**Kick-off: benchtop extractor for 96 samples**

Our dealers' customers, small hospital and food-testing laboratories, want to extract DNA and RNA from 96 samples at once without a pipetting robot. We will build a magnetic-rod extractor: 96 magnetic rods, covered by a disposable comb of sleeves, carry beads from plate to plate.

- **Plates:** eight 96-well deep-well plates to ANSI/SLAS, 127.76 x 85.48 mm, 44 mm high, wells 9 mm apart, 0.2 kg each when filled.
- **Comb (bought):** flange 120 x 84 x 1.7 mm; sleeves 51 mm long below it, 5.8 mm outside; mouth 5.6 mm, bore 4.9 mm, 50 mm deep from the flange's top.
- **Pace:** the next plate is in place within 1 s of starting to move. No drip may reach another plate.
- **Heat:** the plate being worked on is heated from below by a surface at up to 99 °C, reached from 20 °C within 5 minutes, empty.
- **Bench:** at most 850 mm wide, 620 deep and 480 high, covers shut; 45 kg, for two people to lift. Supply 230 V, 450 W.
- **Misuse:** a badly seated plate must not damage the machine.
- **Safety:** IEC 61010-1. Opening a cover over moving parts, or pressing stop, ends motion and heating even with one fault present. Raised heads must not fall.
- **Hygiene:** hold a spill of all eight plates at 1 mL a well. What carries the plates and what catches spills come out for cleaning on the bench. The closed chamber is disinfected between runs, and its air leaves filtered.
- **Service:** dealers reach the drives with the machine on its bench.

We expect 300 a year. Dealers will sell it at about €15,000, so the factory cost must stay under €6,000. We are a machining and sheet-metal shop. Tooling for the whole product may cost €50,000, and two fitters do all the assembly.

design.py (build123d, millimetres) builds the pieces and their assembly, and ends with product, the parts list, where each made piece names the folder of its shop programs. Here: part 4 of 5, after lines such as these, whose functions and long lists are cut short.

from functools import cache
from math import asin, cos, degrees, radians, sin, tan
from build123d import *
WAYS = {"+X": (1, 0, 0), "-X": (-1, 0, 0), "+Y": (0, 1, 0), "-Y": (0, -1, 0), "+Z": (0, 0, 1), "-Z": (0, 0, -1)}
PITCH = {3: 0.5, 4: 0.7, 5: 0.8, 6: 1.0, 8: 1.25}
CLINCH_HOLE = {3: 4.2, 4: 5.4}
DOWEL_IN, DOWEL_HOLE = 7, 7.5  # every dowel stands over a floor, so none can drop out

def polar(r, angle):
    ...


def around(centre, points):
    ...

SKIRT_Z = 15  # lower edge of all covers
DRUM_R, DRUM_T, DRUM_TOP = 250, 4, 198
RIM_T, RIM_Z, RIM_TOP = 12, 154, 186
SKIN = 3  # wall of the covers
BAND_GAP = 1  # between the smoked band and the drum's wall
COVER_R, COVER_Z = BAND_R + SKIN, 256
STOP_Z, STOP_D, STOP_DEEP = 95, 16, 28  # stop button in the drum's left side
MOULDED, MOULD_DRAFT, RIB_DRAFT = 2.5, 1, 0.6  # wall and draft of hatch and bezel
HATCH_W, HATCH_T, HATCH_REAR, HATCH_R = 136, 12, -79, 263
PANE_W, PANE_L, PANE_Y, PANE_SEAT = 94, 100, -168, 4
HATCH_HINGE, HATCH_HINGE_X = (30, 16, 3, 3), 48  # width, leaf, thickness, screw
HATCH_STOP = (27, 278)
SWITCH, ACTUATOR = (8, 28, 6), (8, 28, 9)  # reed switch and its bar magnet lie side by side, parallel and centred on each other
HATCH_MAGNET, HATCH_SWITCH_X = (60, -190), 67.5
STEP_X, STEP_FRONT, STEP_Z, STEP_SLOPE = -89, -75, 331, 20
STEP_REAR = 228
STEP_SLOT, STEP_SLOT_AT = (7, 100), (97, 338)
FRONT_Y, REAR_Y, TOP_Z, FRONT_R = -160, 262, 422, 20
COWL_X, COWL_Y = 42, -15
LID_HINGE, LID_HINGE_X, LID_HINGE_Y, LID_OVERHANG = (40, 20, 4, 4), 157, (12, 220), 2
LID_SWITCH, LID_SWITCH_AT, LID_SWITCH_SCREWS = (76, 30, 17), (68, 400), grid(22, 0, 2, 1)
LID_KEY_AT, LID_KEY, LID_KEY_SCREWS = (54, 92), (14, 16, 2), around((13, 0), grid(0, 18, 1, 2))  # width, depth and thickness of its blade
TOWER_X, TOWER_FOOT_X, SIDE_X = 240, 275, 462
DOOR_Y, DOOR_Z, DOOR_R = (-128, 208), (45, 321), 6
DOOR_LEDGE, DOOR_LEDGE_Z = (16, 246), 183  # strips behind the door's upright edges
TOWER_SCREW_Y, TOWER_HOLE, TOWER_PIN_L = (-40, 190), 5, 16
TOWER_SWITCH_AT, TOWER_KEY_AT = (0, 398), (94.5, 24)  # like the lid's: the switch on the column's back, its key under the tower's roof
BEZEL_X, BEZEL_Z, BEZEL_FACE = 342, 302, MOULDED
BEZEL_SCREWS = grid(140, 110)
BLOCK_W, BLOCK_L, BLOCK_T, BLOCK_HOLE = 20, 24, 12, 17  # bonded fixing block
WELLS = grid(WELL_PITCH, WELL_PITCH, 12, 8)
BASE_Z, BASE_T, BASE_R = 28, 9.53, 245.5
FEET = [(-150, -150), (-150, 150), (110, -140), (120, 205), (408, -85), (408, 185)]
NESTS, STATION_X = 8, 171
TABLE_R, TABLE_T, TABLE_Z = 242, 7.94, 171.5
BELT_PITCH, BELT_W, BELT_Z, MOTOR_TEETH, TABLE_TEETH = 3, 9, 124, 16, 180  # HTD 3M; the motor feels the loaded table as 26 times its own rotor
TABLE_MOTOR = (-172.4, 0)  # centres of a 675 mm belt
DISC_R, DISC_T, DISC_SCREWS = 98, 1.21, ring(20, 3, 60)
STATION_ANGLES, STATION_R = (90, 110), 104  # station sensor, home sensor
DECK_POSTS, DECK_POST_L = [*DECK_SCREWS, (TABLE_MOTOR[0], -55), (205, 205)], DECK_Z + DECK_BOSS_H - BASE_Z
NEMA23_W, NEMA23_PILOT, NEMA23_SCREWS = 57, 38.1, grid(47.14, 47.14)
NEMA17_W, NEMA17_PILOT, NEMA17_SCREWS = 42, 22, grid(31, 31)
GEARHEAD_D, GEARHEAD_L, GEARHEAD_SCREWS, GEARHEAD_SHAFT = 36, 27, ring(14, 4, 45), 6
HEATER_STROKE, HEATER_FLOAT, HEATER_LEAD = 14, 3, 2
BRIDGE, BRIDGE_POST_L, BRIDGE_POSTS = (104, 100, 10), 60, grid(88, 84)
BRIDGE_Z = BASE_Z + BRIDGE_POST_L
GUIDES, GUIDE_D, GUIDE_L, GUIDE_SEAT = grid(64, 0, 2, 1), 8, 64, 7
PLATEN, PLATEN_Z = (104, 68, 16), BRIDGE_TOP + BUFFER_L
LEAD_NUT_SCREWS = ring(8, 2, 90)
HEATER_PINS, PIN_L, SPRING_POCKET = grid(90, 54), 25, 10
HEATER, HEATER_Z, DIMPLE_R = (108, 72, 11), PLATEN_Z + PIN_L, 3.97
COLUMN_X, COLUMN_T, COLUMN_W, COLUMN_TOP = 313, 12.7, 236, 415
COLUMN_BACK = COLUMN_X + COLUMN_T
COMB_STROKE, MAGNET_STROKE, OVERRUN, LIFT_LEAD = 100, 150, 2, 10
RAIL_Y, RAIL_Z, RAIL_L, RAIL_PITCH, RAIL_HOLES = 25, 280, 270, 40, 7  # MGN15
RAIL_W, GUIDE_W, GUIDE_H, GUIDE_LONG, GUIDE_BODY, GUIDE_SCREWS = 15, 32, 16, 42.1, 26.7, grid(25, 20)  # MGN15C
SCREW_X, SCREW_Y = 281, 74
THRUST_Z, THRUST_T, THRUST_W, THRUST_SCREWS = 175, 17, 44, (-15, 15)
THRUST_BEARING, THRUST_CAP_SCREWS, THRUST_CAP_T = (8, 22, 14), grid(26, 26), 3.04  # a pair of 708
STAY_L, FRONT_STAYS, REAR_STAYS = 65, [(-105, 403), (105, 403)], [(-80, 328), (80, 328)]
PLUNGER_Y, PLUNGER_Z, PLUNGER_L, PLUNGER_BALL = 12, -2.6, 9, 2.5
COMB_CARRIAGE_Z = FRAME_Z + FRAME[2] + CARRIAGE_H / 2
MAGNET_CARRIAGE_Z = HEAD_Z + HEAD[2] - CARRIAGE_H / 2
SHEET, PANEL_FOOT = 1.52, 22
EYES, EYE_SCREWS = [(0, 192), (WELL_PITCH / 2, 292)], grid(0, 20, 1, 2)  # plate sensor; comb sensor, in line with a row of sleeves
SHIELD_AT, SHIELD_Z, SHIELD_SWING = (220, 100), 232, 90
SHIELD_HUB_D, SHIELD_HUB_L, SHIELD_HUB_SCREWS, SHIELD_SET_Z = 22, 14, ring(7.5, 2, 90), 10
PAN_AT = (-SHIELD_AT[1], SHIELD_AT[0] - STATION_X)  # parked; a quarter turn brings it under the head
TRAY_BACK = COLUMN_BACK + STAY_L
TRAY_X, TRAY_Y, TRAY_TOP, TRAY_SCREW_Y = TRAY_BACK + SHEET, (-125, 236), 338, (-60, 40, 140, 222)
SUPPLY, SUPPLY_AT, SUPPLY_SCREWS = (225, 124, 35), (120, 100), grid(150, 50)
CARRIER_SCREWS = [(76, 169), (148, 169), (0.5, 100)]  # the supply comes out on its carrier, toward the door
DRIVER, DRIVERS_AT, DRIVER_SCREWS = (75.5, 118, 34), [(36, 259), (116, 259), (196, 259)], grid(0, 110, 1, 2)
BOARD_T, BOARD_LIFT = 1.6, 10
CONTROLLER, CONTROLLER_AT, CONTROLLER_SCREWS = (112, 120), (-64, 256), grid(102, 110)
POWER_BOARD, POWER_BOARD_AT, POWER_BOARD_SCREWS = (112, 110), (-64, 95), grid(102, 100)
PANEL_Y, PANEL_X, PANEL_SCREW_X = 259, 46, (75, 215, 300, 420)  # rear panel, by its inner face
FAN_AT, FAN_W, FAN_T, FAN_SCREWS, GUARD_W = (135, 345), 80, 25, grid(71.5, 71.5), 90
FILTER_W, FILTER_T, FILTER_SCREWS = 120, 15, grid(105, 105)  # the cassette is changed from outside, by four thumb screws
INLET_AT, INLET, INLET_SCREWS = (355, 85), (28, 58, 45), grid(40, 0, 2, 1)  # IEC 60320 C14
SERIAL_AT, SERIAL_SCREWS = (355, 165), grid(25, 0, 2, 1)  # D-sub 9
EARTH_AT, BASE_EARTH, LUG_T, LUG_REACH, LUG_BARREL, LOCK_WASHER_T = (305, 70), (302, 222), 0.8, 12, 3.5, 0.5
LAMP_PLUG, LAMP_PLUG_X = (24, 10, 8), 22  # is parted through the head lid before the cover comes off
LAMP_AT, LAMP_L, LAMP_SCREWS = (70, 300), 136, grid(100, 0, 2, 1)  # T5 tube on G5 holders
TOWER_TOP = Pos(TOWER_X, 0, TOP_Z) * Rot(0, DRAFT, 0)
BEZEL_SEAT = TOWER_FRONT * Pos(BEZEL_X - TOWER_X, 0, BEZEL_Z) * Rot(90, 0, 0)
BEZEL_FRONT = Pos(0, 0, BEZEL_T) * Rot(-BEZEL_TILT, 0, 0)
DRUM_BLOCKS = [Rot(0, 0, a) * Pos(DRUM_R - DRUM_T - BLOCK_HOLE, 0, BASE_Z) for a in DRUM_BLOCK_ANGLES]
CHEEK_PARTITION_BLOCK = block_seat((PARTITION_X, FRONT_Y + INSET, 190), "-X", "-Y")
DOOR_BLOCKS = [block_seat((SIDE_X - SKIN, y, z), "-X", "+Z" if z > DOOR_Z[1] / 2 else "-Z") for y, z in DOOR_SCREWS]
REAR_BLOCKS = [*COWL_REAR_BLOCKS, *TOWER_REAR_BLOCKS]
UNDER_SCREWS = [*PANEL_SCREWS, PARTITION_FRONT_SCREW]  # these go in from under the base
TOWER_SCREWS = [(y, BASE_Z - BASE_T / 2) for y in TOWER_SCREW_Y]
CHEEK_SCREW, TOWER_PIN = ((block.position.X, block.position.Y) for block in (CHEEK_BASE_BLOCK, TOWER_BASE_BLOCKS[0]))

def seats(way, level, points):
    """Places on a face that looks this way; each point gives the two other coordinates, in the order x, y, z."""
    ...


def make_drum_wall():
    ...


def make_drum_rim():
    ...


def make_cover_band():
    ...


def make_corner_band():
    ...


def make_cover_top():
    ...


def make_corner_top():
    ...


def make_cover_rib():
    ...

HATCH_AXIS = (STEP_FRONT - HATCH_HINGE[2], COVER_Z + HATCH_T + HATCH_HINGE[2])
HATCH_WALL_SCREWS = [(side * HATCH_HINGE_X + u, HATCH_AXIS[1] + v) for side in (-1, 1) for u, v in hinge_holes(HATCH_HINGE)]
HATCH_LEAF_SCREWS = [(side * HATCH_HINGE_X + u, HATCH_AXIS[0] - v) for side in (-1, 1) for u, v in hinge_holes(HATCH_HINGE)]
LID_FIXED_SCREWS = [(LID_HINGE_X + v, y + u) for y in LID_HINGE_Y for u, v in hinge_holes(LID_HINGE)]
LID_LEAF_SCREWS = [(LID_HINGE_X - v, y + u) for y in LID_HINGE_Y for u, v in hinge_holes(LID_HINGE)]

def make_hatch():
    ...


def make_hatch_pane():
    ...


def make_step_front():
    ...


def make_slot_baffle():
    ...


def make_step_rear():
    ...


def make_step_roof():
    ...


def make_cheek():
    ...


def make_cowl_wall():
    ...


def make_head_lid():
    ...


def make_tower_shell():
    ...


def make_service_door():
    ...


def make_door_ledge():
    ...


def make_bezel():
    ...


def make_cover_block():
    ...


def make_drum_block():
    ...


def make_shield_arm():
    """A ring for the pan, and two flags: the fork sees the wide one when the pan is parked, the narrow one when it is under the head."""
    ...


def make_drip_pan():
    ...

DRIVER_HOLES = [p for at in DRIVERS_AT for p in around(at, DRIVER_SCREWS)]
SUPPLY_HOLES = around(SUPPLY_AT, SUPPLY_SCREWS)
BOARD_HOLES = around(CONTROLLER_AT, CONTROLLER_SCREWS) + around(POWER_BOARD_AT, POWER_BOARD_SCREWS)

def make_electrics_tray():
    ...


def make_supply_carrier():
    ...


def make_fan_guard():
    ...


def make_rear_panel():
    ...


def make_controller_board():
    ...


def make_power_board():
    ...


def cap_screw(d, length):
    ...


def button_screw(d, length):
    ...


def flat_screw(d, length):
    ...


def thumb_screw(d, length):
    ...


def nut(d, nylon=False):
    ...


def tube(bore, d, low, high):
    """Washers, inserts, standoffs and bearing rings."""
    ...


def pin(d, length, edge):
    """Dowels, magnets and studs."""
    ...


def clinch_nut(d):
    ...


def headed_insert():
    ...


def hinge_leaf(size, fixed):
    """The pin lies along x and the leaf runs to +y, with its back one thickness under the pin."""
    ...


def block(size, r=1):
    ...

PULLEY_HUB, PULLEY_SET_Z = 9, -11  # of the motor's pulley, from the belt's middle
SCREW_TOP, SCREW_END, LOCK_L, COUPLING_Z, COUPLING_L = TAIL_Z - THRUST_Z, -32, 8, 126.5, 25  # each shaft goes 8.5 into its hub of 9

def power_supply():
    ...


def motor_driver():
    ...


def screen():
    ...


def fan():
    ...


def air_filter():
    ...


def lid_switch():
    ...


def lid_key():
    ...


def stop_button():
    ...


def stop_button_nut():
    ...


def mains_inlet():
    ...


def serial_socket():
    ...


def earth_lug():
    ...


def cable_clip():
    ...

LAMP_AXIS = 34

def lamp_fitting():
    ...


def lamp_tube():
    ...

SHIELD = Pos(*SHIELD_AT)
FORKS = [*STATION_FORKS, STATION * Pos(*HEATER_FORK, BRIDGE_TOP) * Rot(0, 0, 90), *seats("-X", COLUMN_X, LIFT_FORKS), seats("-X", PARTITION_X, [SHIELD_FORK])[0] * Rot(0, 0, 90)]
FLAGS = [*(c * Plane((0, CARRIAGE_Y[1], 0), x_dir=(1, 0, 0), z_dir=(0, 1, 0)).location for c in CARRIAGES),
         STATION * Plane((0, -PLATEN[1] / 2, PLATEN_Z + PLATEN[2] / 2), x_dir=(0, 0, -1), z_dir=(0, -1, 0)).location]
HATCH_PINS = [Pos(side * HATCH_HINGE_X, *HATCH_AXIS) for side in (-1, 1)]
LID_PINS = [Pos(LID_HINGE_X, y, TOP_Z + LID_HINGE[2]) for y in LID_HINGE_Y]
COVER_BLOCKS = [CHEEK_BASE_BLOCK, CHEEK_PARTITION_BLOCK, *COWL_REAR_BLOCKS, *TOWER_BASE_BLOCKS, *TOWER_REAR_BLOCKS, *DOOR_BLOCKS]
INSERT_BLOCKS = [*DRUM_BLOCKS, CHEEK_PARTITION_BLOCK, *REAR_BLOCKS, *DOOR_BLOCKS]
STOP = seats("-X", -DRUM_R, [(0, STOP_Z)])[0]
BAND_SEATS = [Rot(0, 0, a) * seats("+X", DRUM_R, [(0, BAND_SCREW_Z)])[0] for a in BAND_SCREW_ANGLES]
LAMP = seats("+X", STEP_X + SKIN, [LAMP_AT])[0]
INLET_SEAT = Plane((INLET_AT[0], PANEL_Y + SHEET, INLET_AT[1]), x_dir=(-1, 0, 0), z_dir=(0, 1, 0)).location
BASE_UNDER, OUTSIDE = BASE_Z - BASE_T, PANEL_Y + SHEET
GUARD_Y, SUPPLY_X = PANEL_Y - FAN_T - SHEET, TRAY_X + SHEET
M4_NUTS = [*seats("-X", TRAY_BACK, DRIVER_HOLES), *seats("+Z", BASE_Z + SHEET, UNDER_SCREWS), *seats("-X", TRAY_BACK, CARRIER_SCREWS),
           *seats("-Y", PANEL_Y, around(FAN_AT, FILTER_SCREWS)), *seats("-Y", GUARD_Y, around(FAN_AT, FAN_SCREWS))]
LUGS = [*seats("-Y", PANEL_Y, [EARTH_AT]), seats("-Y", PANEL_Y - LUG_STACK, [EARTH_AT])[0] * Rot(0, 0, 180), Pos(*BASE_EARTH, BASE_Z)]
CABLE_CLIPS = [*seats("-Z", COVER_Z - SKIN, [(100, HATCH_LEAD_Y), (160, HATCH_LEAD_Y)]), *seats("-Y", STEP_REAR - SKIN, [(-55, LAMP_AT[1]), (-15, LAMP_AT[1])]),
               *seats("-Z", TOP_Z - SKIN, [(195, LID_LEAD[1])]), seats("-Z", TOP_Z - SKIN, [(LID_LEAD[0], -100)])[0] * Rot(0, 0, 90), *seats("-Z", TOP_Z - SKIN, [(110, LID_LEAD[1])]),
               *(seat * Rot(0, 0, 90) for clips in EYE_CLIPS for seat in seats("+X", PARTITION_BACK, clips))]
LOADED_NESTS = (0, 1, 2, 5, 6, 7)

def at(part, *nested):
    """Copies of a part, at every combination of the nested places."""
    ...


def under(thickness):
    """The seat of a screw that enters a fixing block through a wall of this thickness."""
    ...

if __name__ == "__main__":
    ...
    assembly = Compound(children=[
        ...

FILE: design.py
        SHIELD * Pos(0, 0, SHIELD_Z) * make_shield_arm(),  # Shield arm-1
        SHIELD * Pos(*PAN_AT, SHIELD_Z) * make_drip_pan(),  # Drip pan-1
        *at(button_screw(3, 6), SHIELD, seats("-Z", SHIELD_Z - SHEET, SHIELD_HUB_SCREWS)),  # Drip pan screw

        Pos(TRAY_X, 0, BASE_Z) * make_electrics_tray(),  # Electrics tray-1
        Pos(TRAY_X, 0, 0) * make_supply_carrier(),  # Supply carrier-1
        *at(power_supply(), seats("+X", SUPPLY_X, [SUPPLY_AT]), Rot(0, 0, 180)),  # Power supply
        *at(button_screw(4, 6), seats("-X", TRAY_X, SUPPLY_HOLES)),  # Supply screw
        *at(button_screw(4, 8), seats("+X", SUPPLY_X, CARRIER_SCREWS)),  # Carrier screw
        *at(motor_driver(), seats("+X", TRAY_X, DRIVERS_AT)),  # Motor driver
        *at(clinch_nut(4), M4_NUTS),  # Clinch nut M4
        *at(button_screw(4, 8), seats("+X", TRAY_X + 3, DRIVER_HOLES)),  # Driver screw
        *at(tube(3, CLINCH_HOLE[3], 0, BOARD_LIFT), seats("+X", TRAY_BACK, BOARD_HOLES)),  # Board standoff
        *at(make_controller_board(), seats("+X", TRAY_BACK + BOARD_LIFT, [CONTROLLER_AT])),  # Controller board
        *at(make_power_board(), seats("+X", TRAY_BACK + BOARD_LIFT, [POWER_BOARD_AT])),  # Power board
        *at(button_screw(3, 6), seats("+X", TRAY_BACK + BOARD_LIFT + BOARD_T, BOARD_HOLES)),  # Board screw
        Pos(0, PANEL_Y, BASE_Z) * make_rear_panel(),  # Rear panel-1
        *at(cap_screw(4, 16), seats("-Z", BASE_UNDER, UNDER_SCREWS)),  # Panel base screw
        *at(fan(), seats("-Y", PANEL_Y, [FAN_AT])),  # Fan
        Pos(FAN_AT[0], GUARD_Y, FAN_AT[1]) * make_fan_guard(),  # Fan guard-1
        *at(button_screw(4, 30), seats("+Y", OUTSIDE, around(FAN_AT, FAN_SCREWS))),  # Fan screw
        *at(air_filter(), seats("+Y", OUTSIDE, [FAN_AT])),  # Air filter
        *at(thumb_screw(4, 20), seats("+Y", OUTSIDE + FILTER_T, around(FAN_AT, FILTER_SCREWS))),  # Filter screw
        INLET_SEAT * mains_inlet(),  # Mains inlet-1
        *at(button_screw(3, 8), seats("+Y", OUTSIDE + 3, around(INLET_AT, INLET_SCREWS))),  # Inlet screw
        *at(serial_socket(), seats("+Y", PANEL_Y, [SERIAL_AT])),  # Serial socket
        *at(button_screw(3, 5), seats("+Y", OUTSIDE, around(SERIAL_AT, SERIAL_SCREWS))),  # Serial socket screw
        *at(pin(4, 12, 0.2), seats("-Y", OUTSIDE, [EARTH_AT])),  # Earth stud
        *at(earth_lug(), LUGS),  # Earth lug
        *at(tube(4.3, 8, 0, LOCK_WASHER_T), LUGS, Pos(0, 0, LUG_T)),  # Earth lock washer
        *at(nut(4), LUGS[:2], Pos(0, 0, LUG_T + LOCK_WASHER_T)),  # Earth nut
        *at(cap_screw(4, 10), LUGS[2], Pos(0, 0, LUG_T + LOCK_WASHER_T)),  # Earth screw

        Pos(0, 0, SKIRT_Z) * make_drum_wall(),  # Drum wall-1
        Pos(0, 0, RIM_Z) * make_drum_rim(),  # Drum rim-1
        STOP * stop_button(),  # Stop button-1
        STOP * Pos(0, 0, -DRUM_T - 0.25) * stop_button_nut(),  # Stop button nut-1
        *at(make_drum_block(), DRUM_BLOCKS),  # Drum block
        *at(make_cover_block(), COVER_BLOCKS),  # Cover block
        *at(tube(4, 5, -8, 0), INSERT_BLOCKS, under(0)),  # Block insert
        *at(cap_screw(4, 16), DRUM_BLOCKS, under(BASE_T)),  # Cover base screw
        Pos(*CHEEK_SCREW, BASE_Z + BLOCK_T) * tube(4.3, 9, 0, 0.8),  # Cheek washer-1
        Pos(*CHEEK_SCREW, BASE_Z + BLOCK_T + 0.8) * cap_screw(4, 20),  # Cheek screw-1
        Pos(*TOWER_PIN, BASE_Z - DOWEL_IN) * pin(4, TOWER_PIN_L, 0.4),  # Tower pin-1
        *at(button_screw(4, 12), seats("+X", SIDE_X, TOWER_SCREWS)),  # Tower screw
        *at(button_screw(4, 8), [CHEEK_PARTITION_BLOCK, *REAR_BLOCKS], under(SHEET)),  # Cover panel screw
        Pos(0, 0, RIM_TOP) * make_cover_band(),  # Cover band-1
        *at(headed_insert(), BAND_SEATS),  # Band insert
        *at(thumb_screw(3, 8), BAND_SEATS, Pos(0, 0, BAND_GAP + SKIN)),  # Band screw
        Pos(0, 0, COVER_Z - SKIN) * make_cover_top(),  # Cover top-1
        Pos(0, STEP_FRONT, COVER_Z - SKIN) * make_cover_rib(),  # Cover rib-1
        Pos(0, 0, RIM_TOP) * make_corner_band(),  # Corner band-1
        Pos(0, 0, COVER_Z - SKIN) * make_corner_top(),  # Corner top-1
        Pos(0, STEP_FRONT, COVER_Z) * make_step_front(),  # Step front-1
        Pos(STEP_SLOT_AT[0] - STEP_SLOT[0] / 2, STEP_FRONT + SKIN, STEP_SLOT_AT[1]) * make_slot_baffle(),  # Slot baffle-1
        *at(cable_clip(), CABLE_CLIPS),  # Cable clip
        Pos(0, STEP_REAR - SKIN, COVER_Z) * make_step_rear(),  # Step rear-1
        Pos(0, 0, COVER_Z) * make_step_roof(),  # Step roof-1
        LAMP * lamp_fitting(),  # Lamp fitting-1
        LAMP * Pos(0, 0, LAMP_AXIS) * lamp_tube(),  # UV lamp-1
        *at(button_screw(4, 10), seats("-X", STEP_X, around(LAMP_AT, LAMP_SCREWS))),  # Lamp screw
        *at(block(LAMP_PLUG), seats("-Y", STEP_REAR - SKIN, [(LAMP_PLUG_X, LAMP_AT[1])])),  # Lamp connector
        Pos(0, 0, COVER_Z) * make_hatch(),  # Hatch-1
        Pos(0, PANE_Y, COVER_Z + HATCH_T - SKIN) * make_hatch_pane(),  # Hatch pane-1
        *at(hinge_leaf(HATCH_HINGE, True), HATCH_PINS, Rot(90, 0, 0)),  # Hatch hinge fixed leaf
        *at(hinge_leaf(HATCH_HINGE, False), HATCH_PINS, Rot(0, 0, 180)),  # Hatch hinge moving leaf
        *at(flat_screw(3, 12), seats("-Y", HATCH_AXIS[0], HATCH_WALL_SCREWS)),  # Hatch wall screw
        *at(nut(3, nylon=True), seats("+Y", STEP_FRONT + SKIN, HATCH_WALL_SCREWS)),  # Hatch wall nut
        *at(flat_screw(3, 8), seats("+Z", HATCH_AXIS[1], HATCH_LEAF_SCREWS)),  # Hatch leaf screw
        *at(tube(3, 4, -4, 0), seats("+Z", COVER_Z + HATCH_T, HATCH_LEAF_SCREWS)),  # Hatch insert
        *at(block((9, 15, 2 * HATCH_HINGE[2]), 3), seats("-Y", STEP_FRONT, [HATCH_STOP])),  # Hatch stop
        Pos(*HATCH_MAGNET, COVER_Z + HATCH_T - MOULDED - ACTUATOR[2]) * block(ACTUATOR, 2),  # Switch magnet-1
        Pos(HATCH_SWITCH_X, HATCH_MAGNET[1], COVER_Z - SKIN - SWITCH[2]) * block(SWITCH),  # Interlock switch-1
        Location() * make_cheek(),  # Cheek-1
        Pos(0, 0, COVER_Z) * make_cowl_wall(),  # Cowl wall-1
        Pos(0, 0, TOP_Z) * make_head_lid(),  # Head lid-1
        *at(hinge_leaf(LID_HINGE, True), LID_PINS, Rot(0, 0, -90)),  # Lid hinge fixed leaf
        *at(hinge_leaf(LID_HINGE, False), LID_PINS, Rot(0, 0, 90)),  # Lid hinge moving leaf
        *at(flat_screw(4, 14), seats("+Z", TOP_Z + LID_HINGE[2], LID_FIXED_SCREWS + LID_LEAF_SCREWS)),  # Lid hinge screw
        *at(nut(4, nylon=True), seats("-Z", TOP_Z - SKIN, LID_FIXED_SCREWS + LID_LEAF_SCREWS)),  # Lid hinge nut
        *at(lid_switch(), seats("+X", COWL_X + SKIN, [LID_SWITCH_AT])),  # Lid switch
        *at(button_screw(4, 10), seats("-X", COWL_X, around(LID_SWITCH_AT, LID_SWITCH_SCREWS))),  # Lid switch screw
        Pos(*LID_KEY_AT, TOP_Z - SKIN) * lid_key(),  # Lid key-1
        *at(flat_screw(3, 10), seats("+Z", TOP_Z, around(LID_KEY_AT, LID_KEY_SCREWS))),  # Lid key screw
        *at(nut(3, nylon=True), seats("-Z", TOP_Z - SKIN - LID_KEY[2], around(LID_KEY_AT, LID_KEY_SCREWS))),  # Lid key nut
        Location() * make_tower_shell(),  # Tower shell-1
        *at(lid_switch(), seats("+X", COLUMN_BACK, [TOWER_SWITCH_AT])),  # Tower switch
        *at(button_screw(4, 20), seats("-X", COLUMN_X, around(TOWER_SWITCH_AT, LID_SWITCH_SCREWS))),  # Tower switch screw
        TOWER_TOP * Pos(*TOWER_KEY_AT, -SKIN) * lid_key(),  # Tower key-1
        *at(flat_screw(3, 10), TOWER_TOP, seats("+Z", 0, around(TOWER_KEY_AT, LID_KEY_SCREWS))),  # Tower key screw
        *at(nut(3, nylon=True), TOWER_TOP, seats("-Z", -SKIN - LID_KEY[2], around(TOWER_KEY_AT, LID_KEY_SCREWS))),  # Tower key nut
        Pos(SIDE_X, 0, 0) * make_service_door(),  # Service door-1
        *at(make_door_ledge(), [Pos(SIDE_X - SKIN, y, DOOR_LEDGE_Z) for y in DOOR_Y]),  # Door ledge
        *at(button_screw(4, 10), DOOR_BLOCKS, under(SKIN)),  # Door screw
        BEZEL_SEAT * make_bezel(),  # Bezel-1
        BEZEL_SEAT * BEZEL_FRONT * Pos(0, 0, -BEZEL_FACE) * screen(),  # Touchscreen-1
        *at(tube(3, 4, -4, 0), BEZEL_SEAT, seats("-Z", 0, BEZEL_SCREWS)),  # Bezel insert
        *at(button_screw(3, 8), BEZEL_SEAT, seats("-Z", -SKIN, BEZEL_SCREWS)),  # Bezel screw
    ])

    def names(*pieces):
        """Copies by name: "Rod" with its count or its numbers after it, or a single piece."""
        out = []
        for piece in pieces:
            name, *numbers = piece if isinstance(piece, tuple) else (piece, 1)
            out += [f"{name}-{n}" for n in (numbers[0] if not isinstance(numbers[0], int) else range(1, numbers[0] + 1))]
        return out

    def made(name, material, finish, **more):
        return {name: {"folder": name.lower().replace(" ", "_"), "material": material, "finish": finish, **more}}

    def thread(d, start, end, male=False, pitch=None):
        return {"male": male, "d": d, "pitch": pitch or PITCH[d], "from": list(start), "to": list(end)}

    def tapped(d, points, start, end):
        return [thread(d, (*p, start), (*p, end)) for p in points]

    def unit(name, finish, grams, threads=(), material="steel", **more):
        return {"bought": name, "finish": finish, "material": material, "grams": grams, **({"threads": list(threads)} if threads else {}), **more}

    def post(d, length, grams, finish="zinc steel", material="steel"):
        return unit(f"hexagon standoff M{d} x {length}, male and female", finish, grams, [thread(d, (0, 0, 0), (0, 0, -8), True), thread(d, (0, 0, length), (0, 0, length - 14))], material)

    def put(copies, way=None, travel=40, **more):
        return {"put": copies, **({"from": WAYS.get(way, way) if isinstance(way, str) else list(way), "travel": travel} if way else {}), **more}

    def group(name, *steps):
        return {"group": name, "steps": list(steps)}

    def pairs(first, second, how):
        first, second = names(first), names(second)
        return [[a, b, how] for a, b in zip(first, second * len(first) if len(second) == 1 else second)]

    def of_lift(k, piece, count=1):
        """The copies that belong to the comb lift (0) or the magnet lift (1)."""
        return piece, range(k * count + 1, (k + 1) * count + 1)

    def outward(place):
        return list(Plane(place).z_dir)

    ALUMINIUM, STAINLESS, TURNED_STAINLESS, STEEL = "aluminium 6061-T6", "stainless steel 304", "stainless steel 303", "steel DC01"
    WHITE, TEAL, SMOKED, SMOKED_TOP, ANODISED = "#f4f2ee paint", "#12807a paint", "#16141f plastic", "#2c2b31 plastic", "anodised aluminium"
    LIFT_NAMES = ("Comb", "Magnet")
    TABLE_MOTOR_NAME = "closed-loop stepper motor NEMA 23, 1.2 N m, 24 V 3 A, with 1000 line encoder"
    LIFT_MOTOR_NAME = "closed-loop stepper motor NEMA 23, 0.6 N m, 24 V 2 A, with 1000 line encoder and power-off brake"
    HEATER_MOTOR_NAME = "lead screw stepper motor NEMA 17, 0.4 N m, 24 V 1 A, Tr8x2 with nut"
    SHIELD_MOTOR_NAME = "stepper motor NEMA 17, 0.25 N m, 24 V 0.8 A, with planetary gearbox 5:1"
    RAIL_NAME, THRUST_NAME = f"linear guide MGN15 x {RAIL_L} with two MGN15C blocks", "angular contact bearing pair 708A DF, 8 x 22 x 14"
    BALL_SCREW = f"ball screw 12 x {LIFT_LEAD}, with flange nut and machined ends"
    LOCK_THREAD = [thread(8, (0, 0, 1 - THRUST_BEARING[2]), (0, 0, -THRUST_BEARING[2] - LOCK_L - 1), True, 1)]
    NEMA23_THREADS, NEMA17_THREADS = tapped(4, NEMA23_SCREWS, 0, -8), tapped(3, NEMA17_SCREWS, 0, -8)

    pieces = {
        **made("Base plate", ALUMINIUM, ANODISED), **made("Column", ALUMINIUM, ANODISED), **made("Gusset", ALUMINIUM, ANODISED),
        **made("Hub", ALUMINIUM, ANODISED), **made("Hub cap", STAINLESS, "stainless steel"),
        **made("Spindle", TURNED_STAINLESS, "stainless steel"),
        **made("Inner spacer", TURNED_STAINLESS, "stainless steel"), **made("Outer spacer", TURNED_STAINLESS, "stainless steel"), **made("Pulley spacer", TURNED_STAINLESS, "stainless steel"),
        **made("Station disc", STAINLESS, "stainless steel"), **made("Table motor mount", STAINLESS, "stainless steel"), **made("Sensor post", STAINLESS, "stainless steel"),
        **made("Table", ALUMINIUM, ANODISED), **made("Table rest", ALUMINIUM, ANODISED), **made("Nest clip", "stainless spring steel 301", "stainless steel", flexible=True),
        **made("Spill deck", "PP V0", "black plastic"), **made("Heater skirt", "silicone", "black rubber"), **made("Lead tab", STAINLESS, "stainless steel"),
        **made("Heater bridge", ALUMINIUM, ANODISED), **made("Heater platen", ALUMINIUM, ANODISED), **made("Heater insulator", "phenolic laminate", "#8a5a2b plastic"),
        **made("Heater block", ALUMINIUM, "black anodised aluminium"), **made("Heater spring", STAINLESS, "stainless steel"), **made("Flag", STAINLESS, "stainless steel"),
        **made("Motor shelf", ALUMINIUM, ANODISED), **made("Thrust block", ALUMINIUM, ANODISED), **made("Thrust cap", STAINLESS, "stainless steel"),
        **made("Tail block", ALUMINIUM, ANODISED), **made("Carriage", ALUMINIUM, ANODISED),
        **made("Magnet arm", ALUMINIUM, ANODISED), **made("Magnet plate", ALUMINIUM, ANODISED),
        **made("Rod", STAINLESS, "stainless steel"), **made("Rod tip", STAINLESS, "stainless steel"), **made("Rod stem", TURNED_STAINLESS, "stainless steel"), **made("Comb frame", ALUMINIUM, ANODISED),
        **made("Shield bracket", STAINLESS, "stainless steel"), **made("Shield hub", ALUMINIUM, ANODISED), **made("Shield arm", STAINLESS, "stainless steel"), **made("Drip pan", "PP", "white plastic"),
        **made("Partition", STAINLESS, "stainless steel"), **made("Electrics tray", "galvanised steel DX51D", "zinc steel"), **made("Rear panel", STEEL, WHITE),
        **made("Supply carrier", "galvanised steel DX51D", "zinc steel"), **made("Fan guard", STAINLESS, "stainless steel"),
        **made("Controller board", "FR4", "green plastic"), **made("Power board", "FR4", "green plastic"),
        **made("Drum wall", "ABS", WHITE), **made("Drum rim", "ABS", WHITE), **made("Drum block", "ABS", "white plastic"), **made("Cover block", "ABS", "white plastic"),
        **made("Cover band", "acrylic", SMOKED), **made("Corner band", "acrylic", SMOKED), **made("Cover top", "PC", SMOKED_TOP), **made("Corner top", "PC", SMOKED_TOP), **made("Cover rib", "PC", SMOKED_TOP),
        **made("Hatch", "ABS", "#f4f2ee plastic"), **made("Hatch pane", "acrylic", "#55545a plastic"),
        **made("Step front", "ABS", WHITE), **made("Step rear", "ABS", WHITE), **made("Step roof", "ABS", WHITE), **made("Slot baffle", "ABS", "black plastic"),
        **made("Cheek", "ABS", WHITE), **made("Cowl wall", "ABS", WHITE), **made("Head lid", "ABS", WHITE),
        **made("Tower shell", "ABS V0", TEAL), **made("Service door", "ABS V0", TEAL), **made("Door ledge", "ABS V0", "black plastic"), **made("Bezel", "ABS V0", "#26262a plastic"),

        "Foot": unit("machine foot 36 x 18.5, rubber on steel, M8 stud", "black rubber", 38, [thread(8, (0, 0, 0), (0, 0, 9), True)]),
        "Table bearing outer": {"bought": "BEARING 6005"}, "Table bearing inner": {"bought": "BEARING 6005"},
        "Tail bearing outer": {"bought": "BEARING 608"}, "Tail bearing inner": {"bought": "BEARING 608"},
        "Thrust bearing outer": unit(THRUST_NAME, "steel", 17), "Thrust bearing inner": unit(THRUST_NAME, "steel", 7),
        "Spindle nut": unit("self-locking nut KMK 5, M25 x 1.5", "blackened steel", 32, [thread(25, (0, 0, 0), (0, 0, -9), pitch=1.5)]),
        "Bearing nut": unit("self-locking bearing nut M8 x 1", "blackened steel", 5, [thread(8, (0, 0, 0), (0, 0, -LOCK_L), pitch=1)]),
        "Column diamond pin": unit("diamond locating pin 6 x 16, shank s6, head f7", "steel", 3),
        **dict.fromkeys(("Arm diamond pin", "Head diamond pin"), unit("diamond locating pin 4 x 12, shank s6, head f7", "steel", 1)),
        "Key": unit("parallel key DIN 6885 A 8 x 7 x 18", "steel", 7),
        "Table pulley": unit(f"timing pulley HTD 3M, {TABLE_TEETH} teeth, bore 25 with keyway", "aluminium", 760, tapped(3, DISC_SCREWS, 0, 8), "aluminium"),
        "Motor pulley": unit(f"timing pulley HTD 3M, {MOTOR_TEETH} teeth, bore 8", "aluminium", 9, [thread(4, (-PULLEY_HUB, 0, PULLEY_SET_Z), (-4, 0, PULLEY_SET_Z))], "aluminium"),
        "Belt": unit("timing belt HTD 675-3M-9", "black rubber", 14, material="rubber"),
        "Table motor": unit(TABLE_MOTOR_NAME, "black paint", 830, NEMA23_THREADS), "Table motor shaft": unit(TABLE_MOTOR_NAME, "steel", 20),
        "Comb motor": unit(LIFT_MOTOR_NAME, "black paint", 910, NEMA23_THREADS), "Comb motor shaft": unit(LIFT_MOTOR_NAME, "steel", 20),
        "Magnet motor": unit(LIFT_MOTOR_NAME, "black paint", 910, NEMA23_THREADS), "Magnet motor shaft": unit(LIFT_MOTOR_NAME, "steel", 20),
        "Heater motor": unit(HEATER_MOTOR_NAME, "black paint", 270, NEMA17_THREADS), "Heater lead screw": unit(HEATER_MOTOR_NAME, "stainless steel", 30),
        "Heater nut": unit(HEATER_MOTOR_NAME, "brass", 13, tapped(3, LEAD_NUT_SCREWS, 0, -4), "brass"),
        "Shield motor": unit(SHIELD_MOTOR_NAME, "black paint", 400, tapped(3, GEARHEAD_SCREWS, 0, -8)), "Shield motor shaft": unit(SHIELD_MOTOR_NAME, "steel", 9),
        "Rail": unit(RAIL_NAME, "steel", 286), "Rail block": unit(RAIL_NAME, "steel", 59, [thread(3, (-GUIDE_H, y, z), (4 - GUIDE_H, y, z)) for y, z in GUIDE_SCREWS]),
        "Comb ball screw": unit(BALL_SCREW, "steel", 200, LOCK_THREAD), "Comb ball nut": unit(BALL_SCREW, "steel", 130),
        "Magnet ball screw": unit(BALL_SCREW, "steel", 200, LOCK_THREAD), "Magnet ball nut": unit(BALL_SCREW, "steel", 130),
        "Coupling": unit("Oldham clamp coupling 20 x 25, bores 8 and 6", "aluminium", 18, material="aluminium"),
        "Ball bush": unit("linear ball bushing LMK8UU", "steel", 37),
        "Guide shaft": unit(f"hardened linear shaft 8 g6 x {GUIDE_L}, tapped M4 at both ends", "steel", 23, [thread(4, (0, 0, 0), (0, 0, -10)), thread(4, (0, 0, -GUIDE_L), (0, 0, 10 - GUIDE_L))]),
        "Stop washer": unit("washer DIN 9021 M4", "zinc steel", 1), "Deck washer": unit("washer DIN 9021 M5", "stainless steel", 1.5, material="stainless steel"),
        "Heater pin": unit("shoulder screw ISO 7379 5 x 25, M4", "stainless steel", 6, [thread(4, (0, 0, -PIN_L), (0, 0, -PIN_L - 7), True)], "stainless steel"),
        "Table screw": unit("knurled thumb screw DIN 464 M5 x 16", "stainless steel", 16, [thread(5, (0, 0, 0), (0, 0, -16), True)], "stainless steel"),
        "Band screw": unit("knurled thumb screw DIN 464 M3 x 8", "stainless steel", 4, [thread(3, (0, 0, 0), (0, 0, -8), True)], "stainless steel"),
        "Filter screw": unit("knurled thumb screw DIN 464 M4 x 20", "stainless steel", 9, [thread(4, (0, 0, 0), (0, 0, -20), True)], "stainless steel"),
        "Band insert": unit("headed heat-set insert M3 x 4, head 7 x 1", "brass", 0.5, [thread(3, (0, 0, BAND_GAP), (0, 0, -DRUM_T))], "brass"),
        "Buffer": unit("urethane-sleeved stop pin 12 x 24, M6 stud", "black rubber", 14, [thread(6, (0, 0, 0), (0, 0, -8), True)]),
        "Comb plunger": unit("spring ball plunger M4 x 9 with thread lock, stroke 0.8, 4 to 10 N", "stainless steel", 1, [thread(4, (0, 0, 0), (0, 0, PLUNGER_L), True)], "stainless steel"),
        "Deck post": post(5, DECK_POST_L, 37, "aluminium", "aluminium"), "Bridge post": post(4, BRIDGE_POST_L, 19), "Stay": post(4, STAY_L, 21),
        "Cable bush": unit("nylon snap bushing for a 24 mm hole", "black plastic", 1, material="PA6"), "Cable clip": unit("self-adhesive cable clip 14 x 14", "black plastic", 0.5, material="PA6"),
        "Cable tie": unit("heat-stabilised cable tie 2.5 mm", "black plastic", 0.2, material="PA6"), "Loop clip": unit("nylon P-clip for a 5.5 mm bundle, M4", "black plastic", 0.6, material="PA6"),
        "Fork sensor": unit("fork light barrier 24 V, 5 mm slot", "black plastic", 4, material="PBT"),
        "Presence sensor": unit("reflective light sensor 24 V", "black plastic", 8, tapped(3, EYE_SCREWS, 0, 7), "PBT"),
        "Interlock switch": unit("reed interlock switch, two channels, 24 V 0.5 A", "black plastic", 4, material="ABS"),
        "Switch magnet": unit("actuator for reed switch: NdFeB bar 3 x 15, magnetised lengthwise, in a case 28 x 8 x 9", "black plastic", 3, material="ABS"),
        **dict.fromkeys(("Lid switch", "Tower switch"), unit("key-operated safety interlock switch, two positive-opening contacts, 24 V 2 A", "black plastic", 60, tapped(4, LID_SWITCH_SCREWS, 0, 10), "PBT")),
        "Lid key": unit("angled operating key for a hinged guard, radius 100", "stainless steel", 9, material="stainless steel"),
        "Tower key": unit("angled operating key", "stainless steel", 9, material="stainless steel"),
        "Stop button": unit("latching stop button 16 mm, two positive-opening contacts, 24 V 2 A", "#c0281e plastic", 22, [thread(STOP_D, (0, 0, 0), (0, 0, -12), True, 1)], "PA6"),
        "Stop button nut": unit("ring nut M16 x 1", "black plastic", 1, [thread(STOP_D, (0, 0, 0), (0, 0, -5), pitch=1)], "PA6"),
        "Heater mat": unit("polyimide foil heater 24 V 100 W on a silicone sponge pad", "#b5482a rubber", 7, material="silicone"),
        "Thermal cut-out": unit("self-holding bimetal thermal cut-out 110 C, 24 V 10 A", "white plastic", 3, material="ceramic"),
        "Thermal fuse": unit("one-shot thermal fuse 128 C, 10 A", "white plastic", 1, material="ceramic"),
        "Block thermistor": unit("NTC thermistor 10k in an M3 screw-in probe", "brass", 1, [thread(3, (0, 0, 0), (0, 0, -6), True)], "brass"),
        "Power supply": unit("power supply 100-240 V to 24 V 450 W, with fan", "aluminium", 850, tapped(4, SUPPLY_SCREWS, 0, 6), "aluminium"),
        "Motor driver": unit("closed-loop stepper driver 24 V 5 A", "black paint", 280, material="aluminium"),
        "Touchscreen": unit("6.2 inch touch display with computer, 24 V 6 W", "#4b4b52 plastic", 360, material="glass"),
        "Fan": unit("fan 80 x 25, 24 V 3 W", "black plastic", 85, material="PBT"), "Air filter": unit("particle filter cassette E11 with gasket, 120 x 120 x 15", "white plastic", 45, material="PP"),
        "Mains inlet": unit("mains inlet IEC 60320 C14 with switch, fuse T6.3 A and filter, 250 V", "black plastic", 90, material="PA6"),
        "Serial socket": unit("D-sub 9 panel socket", "zinc steel", 9, tapped(3, SERIAL_SCREWS, 0, -4)),
        "Earth lug": unit("ring terminal M4", "tin", 2, material="copper"), "Earth lock washer": unit("serrated lock washer DIN 6798 A M4", "zinc steel", 0.2),
        "Lamp fitting": unit("G5 lamp batten with ballast, 24 V 4 W", "white plastic", 95, tapped(4, LAMP_SCREWS, 0, 8), "aluminium"),
        "UV lamp": unit("UV-C tube T5 4 W, G5", "clear", 18, material="glass"), "Lamp connector": unit("latching two-pole connector, plug and socket, 24 V 2 A", "white plastic", 2, material="ABS"),
        "Hatch hinge fixed leaf": unit("torque hinge 30 x 32, 0.25 N m", WHITE, 9, material="zinc"), "Hatch hinge moving leaf": unit("torque hinge 30 x 32, 0.25 N m", WHITE, 7, material="zinc"),
        "Lid hinge fixed leaf": unit("butt hinge 40 x 40", "black paint", 22, material="zinc"), "Lid hinge moving leaf": unit("butt hinge 40 x 40", "black paint", 18, material="zinc"),
        "Hatch stop": unit("self-adhesive bumper 9 x 15 x 6", "#b8b8b6 rubber", 1, material="rubber"),
        "Deep-well plate": unit("96 deep-well plate 2.2 mL, ANSI/SLAS", "#e8e6e0 plastic", 105, material="PP", prop=True),
        "Tip comb": unit("96 tip comb", "#e8e6e0 plastic", 45, material="PP"),
        # Only a hardened nut (type SP) clinches into stainless sheet; the steel panels take the same kind, so that none is mixed up.
        **{f"Clinch nut M{d}": {"bought": f"CLINCH M{d}", "material": "hardened stainless steel", "finish": "stainless steel"} for d in CLINCH_HOLE},
        "Door screw": {"bought": "ISO7380 M4x10", "finish": TEAL}, "Tower screw": {"bought": "ISO7380 M4x12", "finish": TEAL}, "Tower key screw": {"bought": "ISO10642 M3x10", "finish": TEAL},
        "Lid switch screw": {"bought": "ISO7380 M4x10", "finish": WHITE}, "Lid key screw": {"bought": "ISO10642 M3x10", "finish": WHITE},
        "Lid hinge screw": {"bought": "ISO10642 M4x14", "finish": "blackened steel"},
        "Hatch wall screw": {"bought": "ISO10642 M3x12", "finish": WHITE}, "Hatch leaf screw": {"bought": "ISO10642 M3x8", "finish": WHITE},
    }

    # The set screws, the rods, and the screws of the drives, carriages and head go in with medium threadlocker.
    STANDARD = {
        "ISO4762 M3x8": ["Fork screw"], "ISO4762 M3x10": ["Hub cap screw"], "ISO4762 M3x12": ["Rail screw", "Bush screw"], "ISO4762 M3x14": ["Heater motor screw"], "ISO4762 M3x20": ["Carriage screw"],
        "ISO4762 M4x8": ["Stop washer screw"], "ISO4762 M4x10": ["Table motor screw", "Sensor post screw", "Panel foot screw", "Earth screw", "Loop clip screw"], "ISO4762 M4x12": ["Guide top screw"],
        "ISO4762 M4x16": ["Bridge screw", "Lift motor screw", "Head screw", "Cover base screw", "Panel base screw"], "ISO4762 M4x20": ["Tail block screw", "Cheek screw"],
        "ISO4762 M5x12": ["Mount screw"], "ISO4762 M5x16": ["Hub screw"], "ISO4762 M5x25": ["Comb frame screw"], "ISO4762 M5x20": ["Gusset foot screw", "Rest screw"],
        "ISO4762 M5x22": ["Gusset side screw", "Thrust block screw", "Shelf screw", "Magnet arm screw"], "ISO4762 M6x22": ["Column screw"],
        "ISO7380 M3x4": ["Clip screw"], "ISO7380 M3x5": ["Serial socket screw"],
        "ISO7380 M3x6": ["Disc screw", "Flag screw", "Presence sensor screw", "Shield bracket screw", "Shield motor screw", "Drip pan screw", "Board screw"],
        "ISO7380 M3x8": ["Inlet screw", "Bezel screw"], "ISO7380 M3x10": ["Thrust cap screw"], "ISO7380 M3x12": ["Lead tab screw"], "ISO7380 M3x20": ["Heater nut screw"],
        "ISO7380 M4x6": ["Supply screw"], "ISO7380 M4x8": ["Stay screw", "Driver screw", "Cover panel screw", "Carrier screw"], "ISO7380 M4x10": ["Lamp screw"], "ISO7380 M4x16": ["Ball nut screw"], "ISO7380 M4x20": ["Tower switch screw"],
        "ISO7380 M4x30": ["Fan screw"], "ISO7380 M5x12": ["Deck screw"], "ISO7089 M4": ["Cheek washer"],
        "ISO10642 M3x12": ["Insulator screw"], "ISO4026 M3x8": ["Shield set screw"], "ISO4026 M4x5": ["Pulley set screw"],
        "ISO10511 M3": ["Hatch wall nut", "Lid key nut", "Tower key nut"], "ISO10511 M4": ["Lid hinge nut"], "ISO4032 M4": ["Earth nut"],
        "ISO2338 4x10": ["Rail dowel", "Carriage dowel"], "ISO2338 4x12": ["Arm dowel", "Table dowel", "Head dowel"], f"ISO2338 4x{TOWER_PIN_L}": ["Tower pin"], "ISO2338 6x16": ["Column dowel"],
        "INSERT M3x4": ["Hatch insert", "Bezel insert"], "INSERT M4x8": ["Block insert"],
        f"STANDOFF M3x{BOARD_LIFT}": ["Board standoff"], "STUD M4x12": ["Earth stud"],
        "MAGNET 4x30": ["Rod magnet"],
    }
    pieces |= {name: {"bought": size} for size, uses in STANDARD.items() for name in uses}
    RODS, ROD_PARTS, PLATES = len(WELLS), ("Rod", "Rod tip", "Rod magnet", "Rod stem"), len(LOADED_NESTS)

    def lift_carriage(k):
        return [of_lift(k, "Carriage"), of_lift(k, "Rail block", 2), of_lift(k, "Carriage screw", 8), f"{LIFT_NAMES[k]} ball nut", of_lift(k, "Ball nut screw", 4), of_lift(k, "Flag"), of_lift(k, "Flag screw", 2),
                of_lift(k, "Arm dowel"), of_lift(k, "Arm diamond pin"), of_lift(k, "Carriage dowel", 2)]

    def lift_rotor(k):
        return names(f"{LIFT_NAMES[k]} ball screw", f"{LIFT_NAMES[k]} motor shaft", *(of_lift(k, piece) for piece in ("Coupling", "Bearing nut", "Thrust bearing inner", "Tail bearing inner")))

    bodies = {
        "frame": ["Base plate-1"],
        "table": names("Table", "Spindle", "Spindle nut", ("Table bearing inner", 2), "Inner spacer", "Pulley spacer", "Key", "Table pulley", "Station disc", ("Disc screw", 3), "Table dowel", ("Table screw", 2),
                       ("Nest clip", NESTS), ("Clip screw", NESTS), ("Deep-well plate", PLATES)),
        "table rotor": names("Table motor shaft", "Motor pulley", "Pulley set screw"),
        "comb carriage": names(*lift_carriage(0), "Comb frame", ("Comb plunger", 2), ("Comb frame screw", 2), "Tip comb"),
        "comb rotor": lift_rotor(0),
        "magnet carriage": names(*lift_carriage(1), "Magnet arm", ("Magnet arm screw", 2), "Magnet plate", "Head dowel", "Head diamond pin", ("Head screw", 4), *((part, RODS) for part in ROD_PARTS)),
        "magnet rotor": lift_rotor(1),
        "heater carriage": names("Heater platen", "Heater nut", ("Heater nut screw", 2), ("Guide shaft", 2), ("Guide top screw", 2), ("Stop washer", 2), ("Stop washer screw", 2), ("Flag", [3]), ("Flag screw", [5, 6]), ("Heater spring", 4)),
        "heater": names("Heater block", "Heater insulator", ("Insulator screw", 3), "Lead tab", ("Lead tab screw", 2), "Cable tie", "Heater mat", "Thermal cut-out", "Thermal fuse", "Block thermistor", "Heater skirt", ("Heater pin", 4)),
        "heater rotor": names("Heater lead screw"),
        "shield": names("Drip pan", "Shield arm", ("Drip pan screw", 2), "Shield hub", "Shield set screw", "Shield motor shaft"),
        "hatch": names("Hatch", "Hatch pane", ("Hatch hinge moving leaf", 2), ("Hatch leaf screw", 4), ("Hatch insert", 4), "Switch magnet"),
        "lid": names("Head lid", ("Lid hinge moving leaf", 2), ("Lid hinge screw", range(5, 9)), ("Lid hinge nut", range(5, 9)), "Lid key", ("Lid key screw", 2), ("Lid key nut", 2)),
    }

    joins = [
        # dowels are m6 in H7, a light drive fit, and the diamond pins s6; the table's bearings are slip fits that the cap and the locknut clamp
        *(pair for place, seat in (("Column", "Base plate"), ("Head", "Magnet plate")) for kind in ("dowel", "diamond pin") for pair in pairs(f"{place} {kind}", seat, "press")),
        *pairs("Table dowel", "Spindle", "press"), *pairs(("Rail dowel", 4), "Column", "press"),
        *(pair for k in (0, 1) for pins in (("Arm dowel", 1), ("Arm diamond pin", 1), ("Carriage dowel", 2)) for pair in pairs(of_lift(k, *pins), of_lift(k, "Carriage"), "press")),
        *pairs("Tower pin", "Base plate", "press"), *pairs(("Tail bearing outer", 2), ("Tail block", 2), "press"),
        *(pair for k, lift in enumerate(LIFT_NAMES) for part in ("ball screw", "motor shaft") for pair in pairs(of_lift(k, "Coupling"), f"{lift} {part}", "clamp")),
        *pairs(("Rod tip", RODS), ("Rod", RODS), "weld"),  # by laser, before the magnet goes in
        *(pair for part in ("Rod magnet", "Rod stem") for pair in pairs((part, RODS), ("Rod", RODS), "glue")),  # epoxy; north pole down, and each rod cures alone in a vee
        *(pair for part in ("Heater mat", "Thermal cut-out", "Thermal fuse") for pair in pairs(part, "Heater block", "glue")),  # heat-conducting silicone; the insulator holds them there too
        *pairs("Heater skirt", "Heater block", "press"), *pairs("Cable tie", "Lead tab", "tie"), *pairs("Drip pan", "Shield arm", "rests"),
        *pairs(("Deep-well plate", PLATES), "Table", "rests"), *pairs(("Comb plunger", 2), "Tip comb", "snap"),
        *pairs(("Clinch nut M3", [5, 6]), "Sensor post", "press"), *pairs(("Clinch nut M3", [7, 8]), ("Sensor post", [2]), "press"), *pairs(("Clinch nut M3", [9, 10]), "Shield bracket", "press"),
        *pairs(("Clinch nut M3", 2), "Partition", "press"), *pairs(("Clinch nut M3", [3, 4]), "Rear panel", "press"), *pairs("Earth stud", "Rear panel", "press"),
        *pairs(("Clinch nut M4", 6), "Electrics tray", "press"), *pairs(("Clinch nut M4", range(7, 11)), "Rear panel", "press"), *pairs(("Clinch nut M4", [11]), "Partition", "press"),
        *pairs(("Clinch nut M4", range(12, 15)), "Electrics tray", "press"), *pairs(("Clinch nut M4", range(15, 19)), "Rear panel", "press"), *pairs(("Clinch nut M4", range(19, 23)), "Fan guard", "press"),
        *pairs(("Board standoff", 8), "Electrics tray", "press"),
        *pairs(("Cable bush", 5), "Partition", "snap"), *pairs(("Cable bush", range(6, 12)), "Electrics tray", "snap"),
        *pairs("UV lamp", "Lamp fitting", "snap"),
        # the ABS covers are solvent-bonded, the smoked ones bonded with a two-part polyurethane
        *pairs("Drum rim", "Drum wall", "glue"), *pairs(("Drum block", 5), "Drum wall", "glue"), *pairs("Cover top", "Cover band", "glue"), *pairs("Cover rib", "Cover top", "glue"),
        *pairs("Corner band", "Corner top", "glue"), *pairs("Corner top", "Cowl wall", "glue"), *pairs(("Door ledge", 2), "Tower shell", "glue"),
        *(pair for part in ("Step front", "Step rear", "Step roof") for pair in pairs(part, "Cover top", "glue")), *pairs("Step front", "Step roof", "glue"), *pairs("Step rear", "Step roof", "glue"),
        *pairs("Slot baffle", "Step front", "glue"),
        *pairs("Cowl wall", "Cheek", "glue"), *pairs(("Cover block", 3), "Cheek", "glue"), *pairs(("Cover block", [4]), "Cowl wall", "glue"), *pairs(("Cover block", range(5, 14)), "Tower shell", "glue"),
        *pairs(("Block insert", 5), ("Drum block", 5), "press"), *pairs(("Block insert", range(6, 15)), ("Cover block", [COVER_BLOCKS.index(seat) + 1 for seat in INSERT_BLOCKS[5:]]), "press"),
        *pairs(("Band insert", 3), "Drum wall", "press"), *pairs(("Hatch insert", 4), "Hatch", "press"), *pairs(("Bezel insert", 4), "Bezel", "press"),
        # foam tape
        *pairs("Touchscreen", "Bezel", "glue"), *pairs("Hatch pane", "Hatch", "glue"), *pairs("Hatch stop", "Step front", "glue"),
        *pairs("Interlock switch", "Corner top", "glue"), *pairs("Lamp connector", "Step rear", "glue"),
        *pairs(("Cable clip", 2), "Corner top", "glue"), *pairs(("Cable clip", [3, 4]), "Step rear", "glue"), *pairs(("Cable clip", [5, 6, 7]), "Cheek", "glue"), *pairs(("Cable clip", range(8, 13)), "Partition", "glue"),
        *pairs("Switch magnet", "Hatch", "glue"),  # epoxy
    ]

    def joint(name, kind, moves, at, axis=(0, 0, 1), on="frame", **more):
        return {"name": name, "type": kind, "on": on, "moves": moves, "at": list(at), "axis": list(axis), **more}

    joints = [
        joint("turntable", "hinge", "table", (0, 0, TABLE_Z)),
        joint("table motor", "hinge", "table rotor", (*TABLE_MOTOR, BELT_Z)),
        joint("comb lift", "slide", "comb carriage", (COLUMN_X, -RAIL_Y, COMB_CARRIAGE_Z), range=[-COMB_STROKE, OVERRUN]),
        joint("comb screw", "hinge", "comb rotor", (SCREW_X, -SCREW_Y, THRUST_Z)),
        joint("magnet lift", "slide", "magnet carriage", (COLUMN_X, RAIL_Y, MAGNET_CARRIAGE_Z), range=[-MAGNET_STROKE, OVERRUN], after={"comb lift": -COMB_STROKE}),
        joint("magnet screw", "hinge", "magnet rotor", (SCREW_X, SCREW_Y, THRUST_Z)),
        joint("heater lift", "slide", "heater carriage", (STATION_X, 0, PLATEN_Z), range=[0, HEATER_STROKE]),
        joint("heater screw", "hinge", "heater rotor", (STATION_X, 0, BRIDGE_Z)),
        joint("heater float", "slide", "heater", (STATION_X, 0, HEATER_Z), on="heater carriage", range=[-HEATER_FLOAT, 0]),
        joint("drip shield", "hinge", "shield", (*SHIELD_AT, SHIELD_Z), range=[0, SHIELD_SWING]),
        joint("hatch", "hinge", "hatch", (0, *HATCH_AXIS), (-1, 0, 0), range=[0, 90], holds_by=["Hatch hinge fixed leaf-1", "Hatch hinge moving leaf-1"]),  # pushed past its bumper, it leans on the step
        joint("head lid", "hinge", "lid", (LID_HINGE_X, 0, TOP_Z + LID_HINGE[2]), (0, 1, 0), range=[0, 180], holds_by="hand"),
    ]
    stops = [{"joint": name, "at": end, "between": [f"{a}", f"{b}"]} for name, end, a, b in [
        ("comb lift", -COMB_STROKE, "Carriage-1", "Buffer-1"), ("comb lift", OVERRUN, "Carriage-1", "Buffer-2"),
        ("magnet lift", -MAGNET_STROKE, "Carriage-2", "Buffer-3"), ("magnet lift", OVERRUN, "Carriage-2", "Buffer-4"),
        ("heater lift", 0, "Heater platen-1", "Buffer-5"), ("heater lift", HEATER_STROKE, "Stop washer-1", "Ball bush-1"),
        ("heater float", 0, "Heater pin-1", "Heater platen-1"), ("heater float", -HEATER_FLOAT, "Heater insulator-1", "Heater platen-1"),
        ("hatch", 0, "Hatch-1", "Cover top-1"), ("hatch", 90, "Hatch-1", "Hatch stop-1"),
        ("head lid", 0, "Head lid-1", "Cowl wall-1"), ("head lid", 180, "Lid hinge moving leaf-1", "Lid hinge fixed leaf-1")]]
    couples = [
        {"follows": "table motor", "drive": "turntable", "between": ["Motor pulley-1", "Table pulley-1"], "belt": "Belt-1"},
        {"follows": "comb screw", "drive": "comb lift", "ratio": -360 / LIFT_LEAD, "between": ["Comb ball screw-1", "Comb ball nut-1"], "unit": True},
        {"follows": "magnet screw", "drive": "magnet lift", "ratio": -360 / LIFT_LEAD, "between": ["Magnet ball screw-1", "Magnet ball nut-1"], "unit": True},
        {"follows": "heater screw", "drive": "heater lift", "ratio": -360 / HEATER_LEAD, "between": ["Heater lead screw-1", "Heater nut-1"], "unit": True},
    ]
    drives = [  # rated at no more than half of each stepper's holding torque
        {"joint": "turntable", "by": ["Table motor-1", "Table motor shaft-1"], "rated": 2.8, "peak": 5, "speed": 90},  # its driver is set to 1.2 A: 21 N at the rim
        # The lifts' drivers are set to 1.75 A, which is 300 N, and trip on a lag of 0.5 mm; a head enters each new plate at 30 mm/s.
        # A stall at the head's centre puts 1.3 kN on each of its two rail blocks, which bear 5.6, and the table lands on its rests.
        {"joint": "comb lift", "by": ["Comb motor-1", "Comb motor shaft-1"], "rated": 125, "peak": 300, "speed": 200, "brake": True},
        {"joint": "magnet lift", "by": ["Magnet motor-1", "Magnet motor shaft-1"], "rated": 125, "peak": 300, "speed": 80, "brake": True},
        {"joint": "heater lift", "by": ["Heater motor-1", "Heater lead screw-1"], "rated": 50, "peak": 150, "speed": 10},
        {"joint": "drip shield", "by": ["Shield motor-1", "Shield motor shaft-1"], "rated": 0.4, "peak": 0.9, "speed": 180},
    ]

    def fork_steps(k, travel=30):
        way = outward(FORKS[k])
        return [put(names(("Fork sensor", [k + 1])), way, travel), put(names(("Fork screw", [2 * k + 1, 2 * k + 2])), way, 20)]

    def flag_steps(k):
        return [put(names(("Flag", [k + 1])), outward(FLAGS[k]), 20), put(names(("Flag screw", [2 * k + 1, 2 * k + 2])), outward(FLAGS[k]), 20)]

    def lift_steps(k):
        lift, own = LIFT_NAMES[k], lambda piece, count=1: names(of_lift(k, piece, count))
        nut_side, arm_side = ("+Z", "-Z") if k == 0 else ("-Z", "+Z")
        return [
            put(own("Rail") + own("Rail block", 2), "-X"), put(own("Rail screw", RAIL_HOLES)[:4], "-X"), put(own("Rail screw", RAIL_HOLES)[4:], "-X", aside=dict.fromkeys(own("Rail block", 2), [0, 0, -125])),
            group(f"{lift} thrust", put(own("Thrust block")), put(own("Thrust bearing outer") + own("Thrust bearing inner"), "+Z"), put(own("Thrust cap"), "+Z"), put(own("Thrust cap screw", 4), "+Z")),
            group(f"{lift} tail", put(own("Tail block")), put(own("Tail bearing outer") + own("Tail bearing inner"), "-Z")),
            group(f"{lift} screw", put(names(f"{lift} ball screw", f"{lift} ball nut")), put(own("Carriage"), arm_side, 260), put(own("Ball nut screw", 4), nut_side, 30),
                  put(own("Arm dowel") + own("Arm diamond pin"), arm_side, 20), put(own("Carriage dowel", 2), "+X", 20), *flag_steps(k),
                  put([f"@{lift} thrust"], "-Z", 60), put(own("Bearing nut"), "-Z"), put(own("Coupling"), "-Z"), put([f"@{lift} tail"], "+Z")),
            put([f"@{lift} screw"], "-X", 80), put(own("Carriage screw", 8), "-X", 50), put(own("Thrust block screw", 2), "+X"), put(own("Tail block screw", 2), "+X"),
            group(f"{lift} motor", put(names(f"{lift} motor", f"{lift} motor shaft")), put(own("Motor shelf"), "+Z"), put(own("Lift motor screw", 4), "+Z")),
            put([f"@{lift} motor"], "-Z", 120), put(own("Shelf screw", 2), "+X"),
        ]

    def block_steps(numbers):
        """Each block gets its insert, if it has one, and is bonded to the wall that its end looks at."""
        steps = []
        for n in numbers:
            place, copy = COVER_BLOCKS[n - 1], f"Cover block-{n}"
            seat = Plane(place)
            if place in INSERT_BLOCKS:
                steps.append(group(f"block {n}", put([copy]), put([f"Block insert-{INSERT_BLOCKS.index(place) + 1}"], list(-seat.z_dir), 15)))
                copy = f"@block {n}"
            steps.append(put([copy], list(seat.z_dir if place in DOOR_BLOCKS else -seat.x_dir), 30))
        return steps

    def rod_steps(n):
        tube, tip, magnet, stem = (f"{part}-{n}" for part in ROD_PARTS)
        return [group(f"rod {n}", put([tube]), put([tip], "-Z", 5), put([magnet], "+Z", 40), put([stem], "+Z", 10)), put([f"@rod {n}"], "-Z", 80)]

    order = [
        put(["Base plate-1"]), put(names(("Foot", len(FEET))), "-Z"), put(names("Column dowel", "Column diamond pin", "Tower pin"), "+Z"),
        put(["Earth lug-3"], "+Z"), put(["Earth lock washer-3"], "+Z"), put(["Earth screw-1"], "+Z"), put(["Loop clip-1"], "+Z"), put(["Loop clip screw-1"], "+Z"),
        group("hub", put(["Hub-1"]), put(["Table bearing outer-1", "Table bearing inner-1"], "+Z", 70), put(names("Outer spacer", "Inner spacer"), "+Z", 60), put(["Table bearing outer-2", "Table bearing inner-2"], "+Z"),
              put(["Hub cap-1"], "+Z"), put(names(("Hub cap screw", 4)), "+Z")),
        group("pulley", put(["Table pulley-1"]), put(["Station disc-1"], "-Z"), put(names(("Disc screw", 3)), "-Z")),
        group("spindle", put(["Spindle-1"]), put(["Table dowel-1"], "+Z"), put(["Key-1"], "+X"), put(["@pulley"], "-Z", 120), put(["Pulley spacer-1"], "-Z", 100), put(["@hub"], "-Z", 100), put(["Spindle nut-1"], "-Z")),
        put(["@spindle"], "+Z"), put(names(("Hub screw", 4)), "-Z"),
        group("table drive", put(names("Table motor", "Table motor shaft")), put(["Table motor mount-1"], "+Z", 120), put(names(("Table motor screw", 4)), "+Z"), put(["Motor pulley-1"], "+Z"), put(["Pulley set screw-1"], "-X")),
        put(["@table drive"], "+Z", 140), put(["Belt-1"], in_place="threaded"), put(names(("Mount screw", 2)), "+Z"),
        *(step for k, angle in enumerate(STATION_ANGLES) for step in (
            group(f"station sensor {k + 1}", put([f"Sensor post-{k + 1}"]), put(names(of_lift(k + 2, "Clinch nut M3", 2)), (*polar(1, angle), 0), 15), *fork_steps(k)),
            put([f"@station sensor {k + 1}"], (*polar(1, angle), 0), 60), put(names(of_lift(k, "Sensor post screw", 2)), "+Z"))),
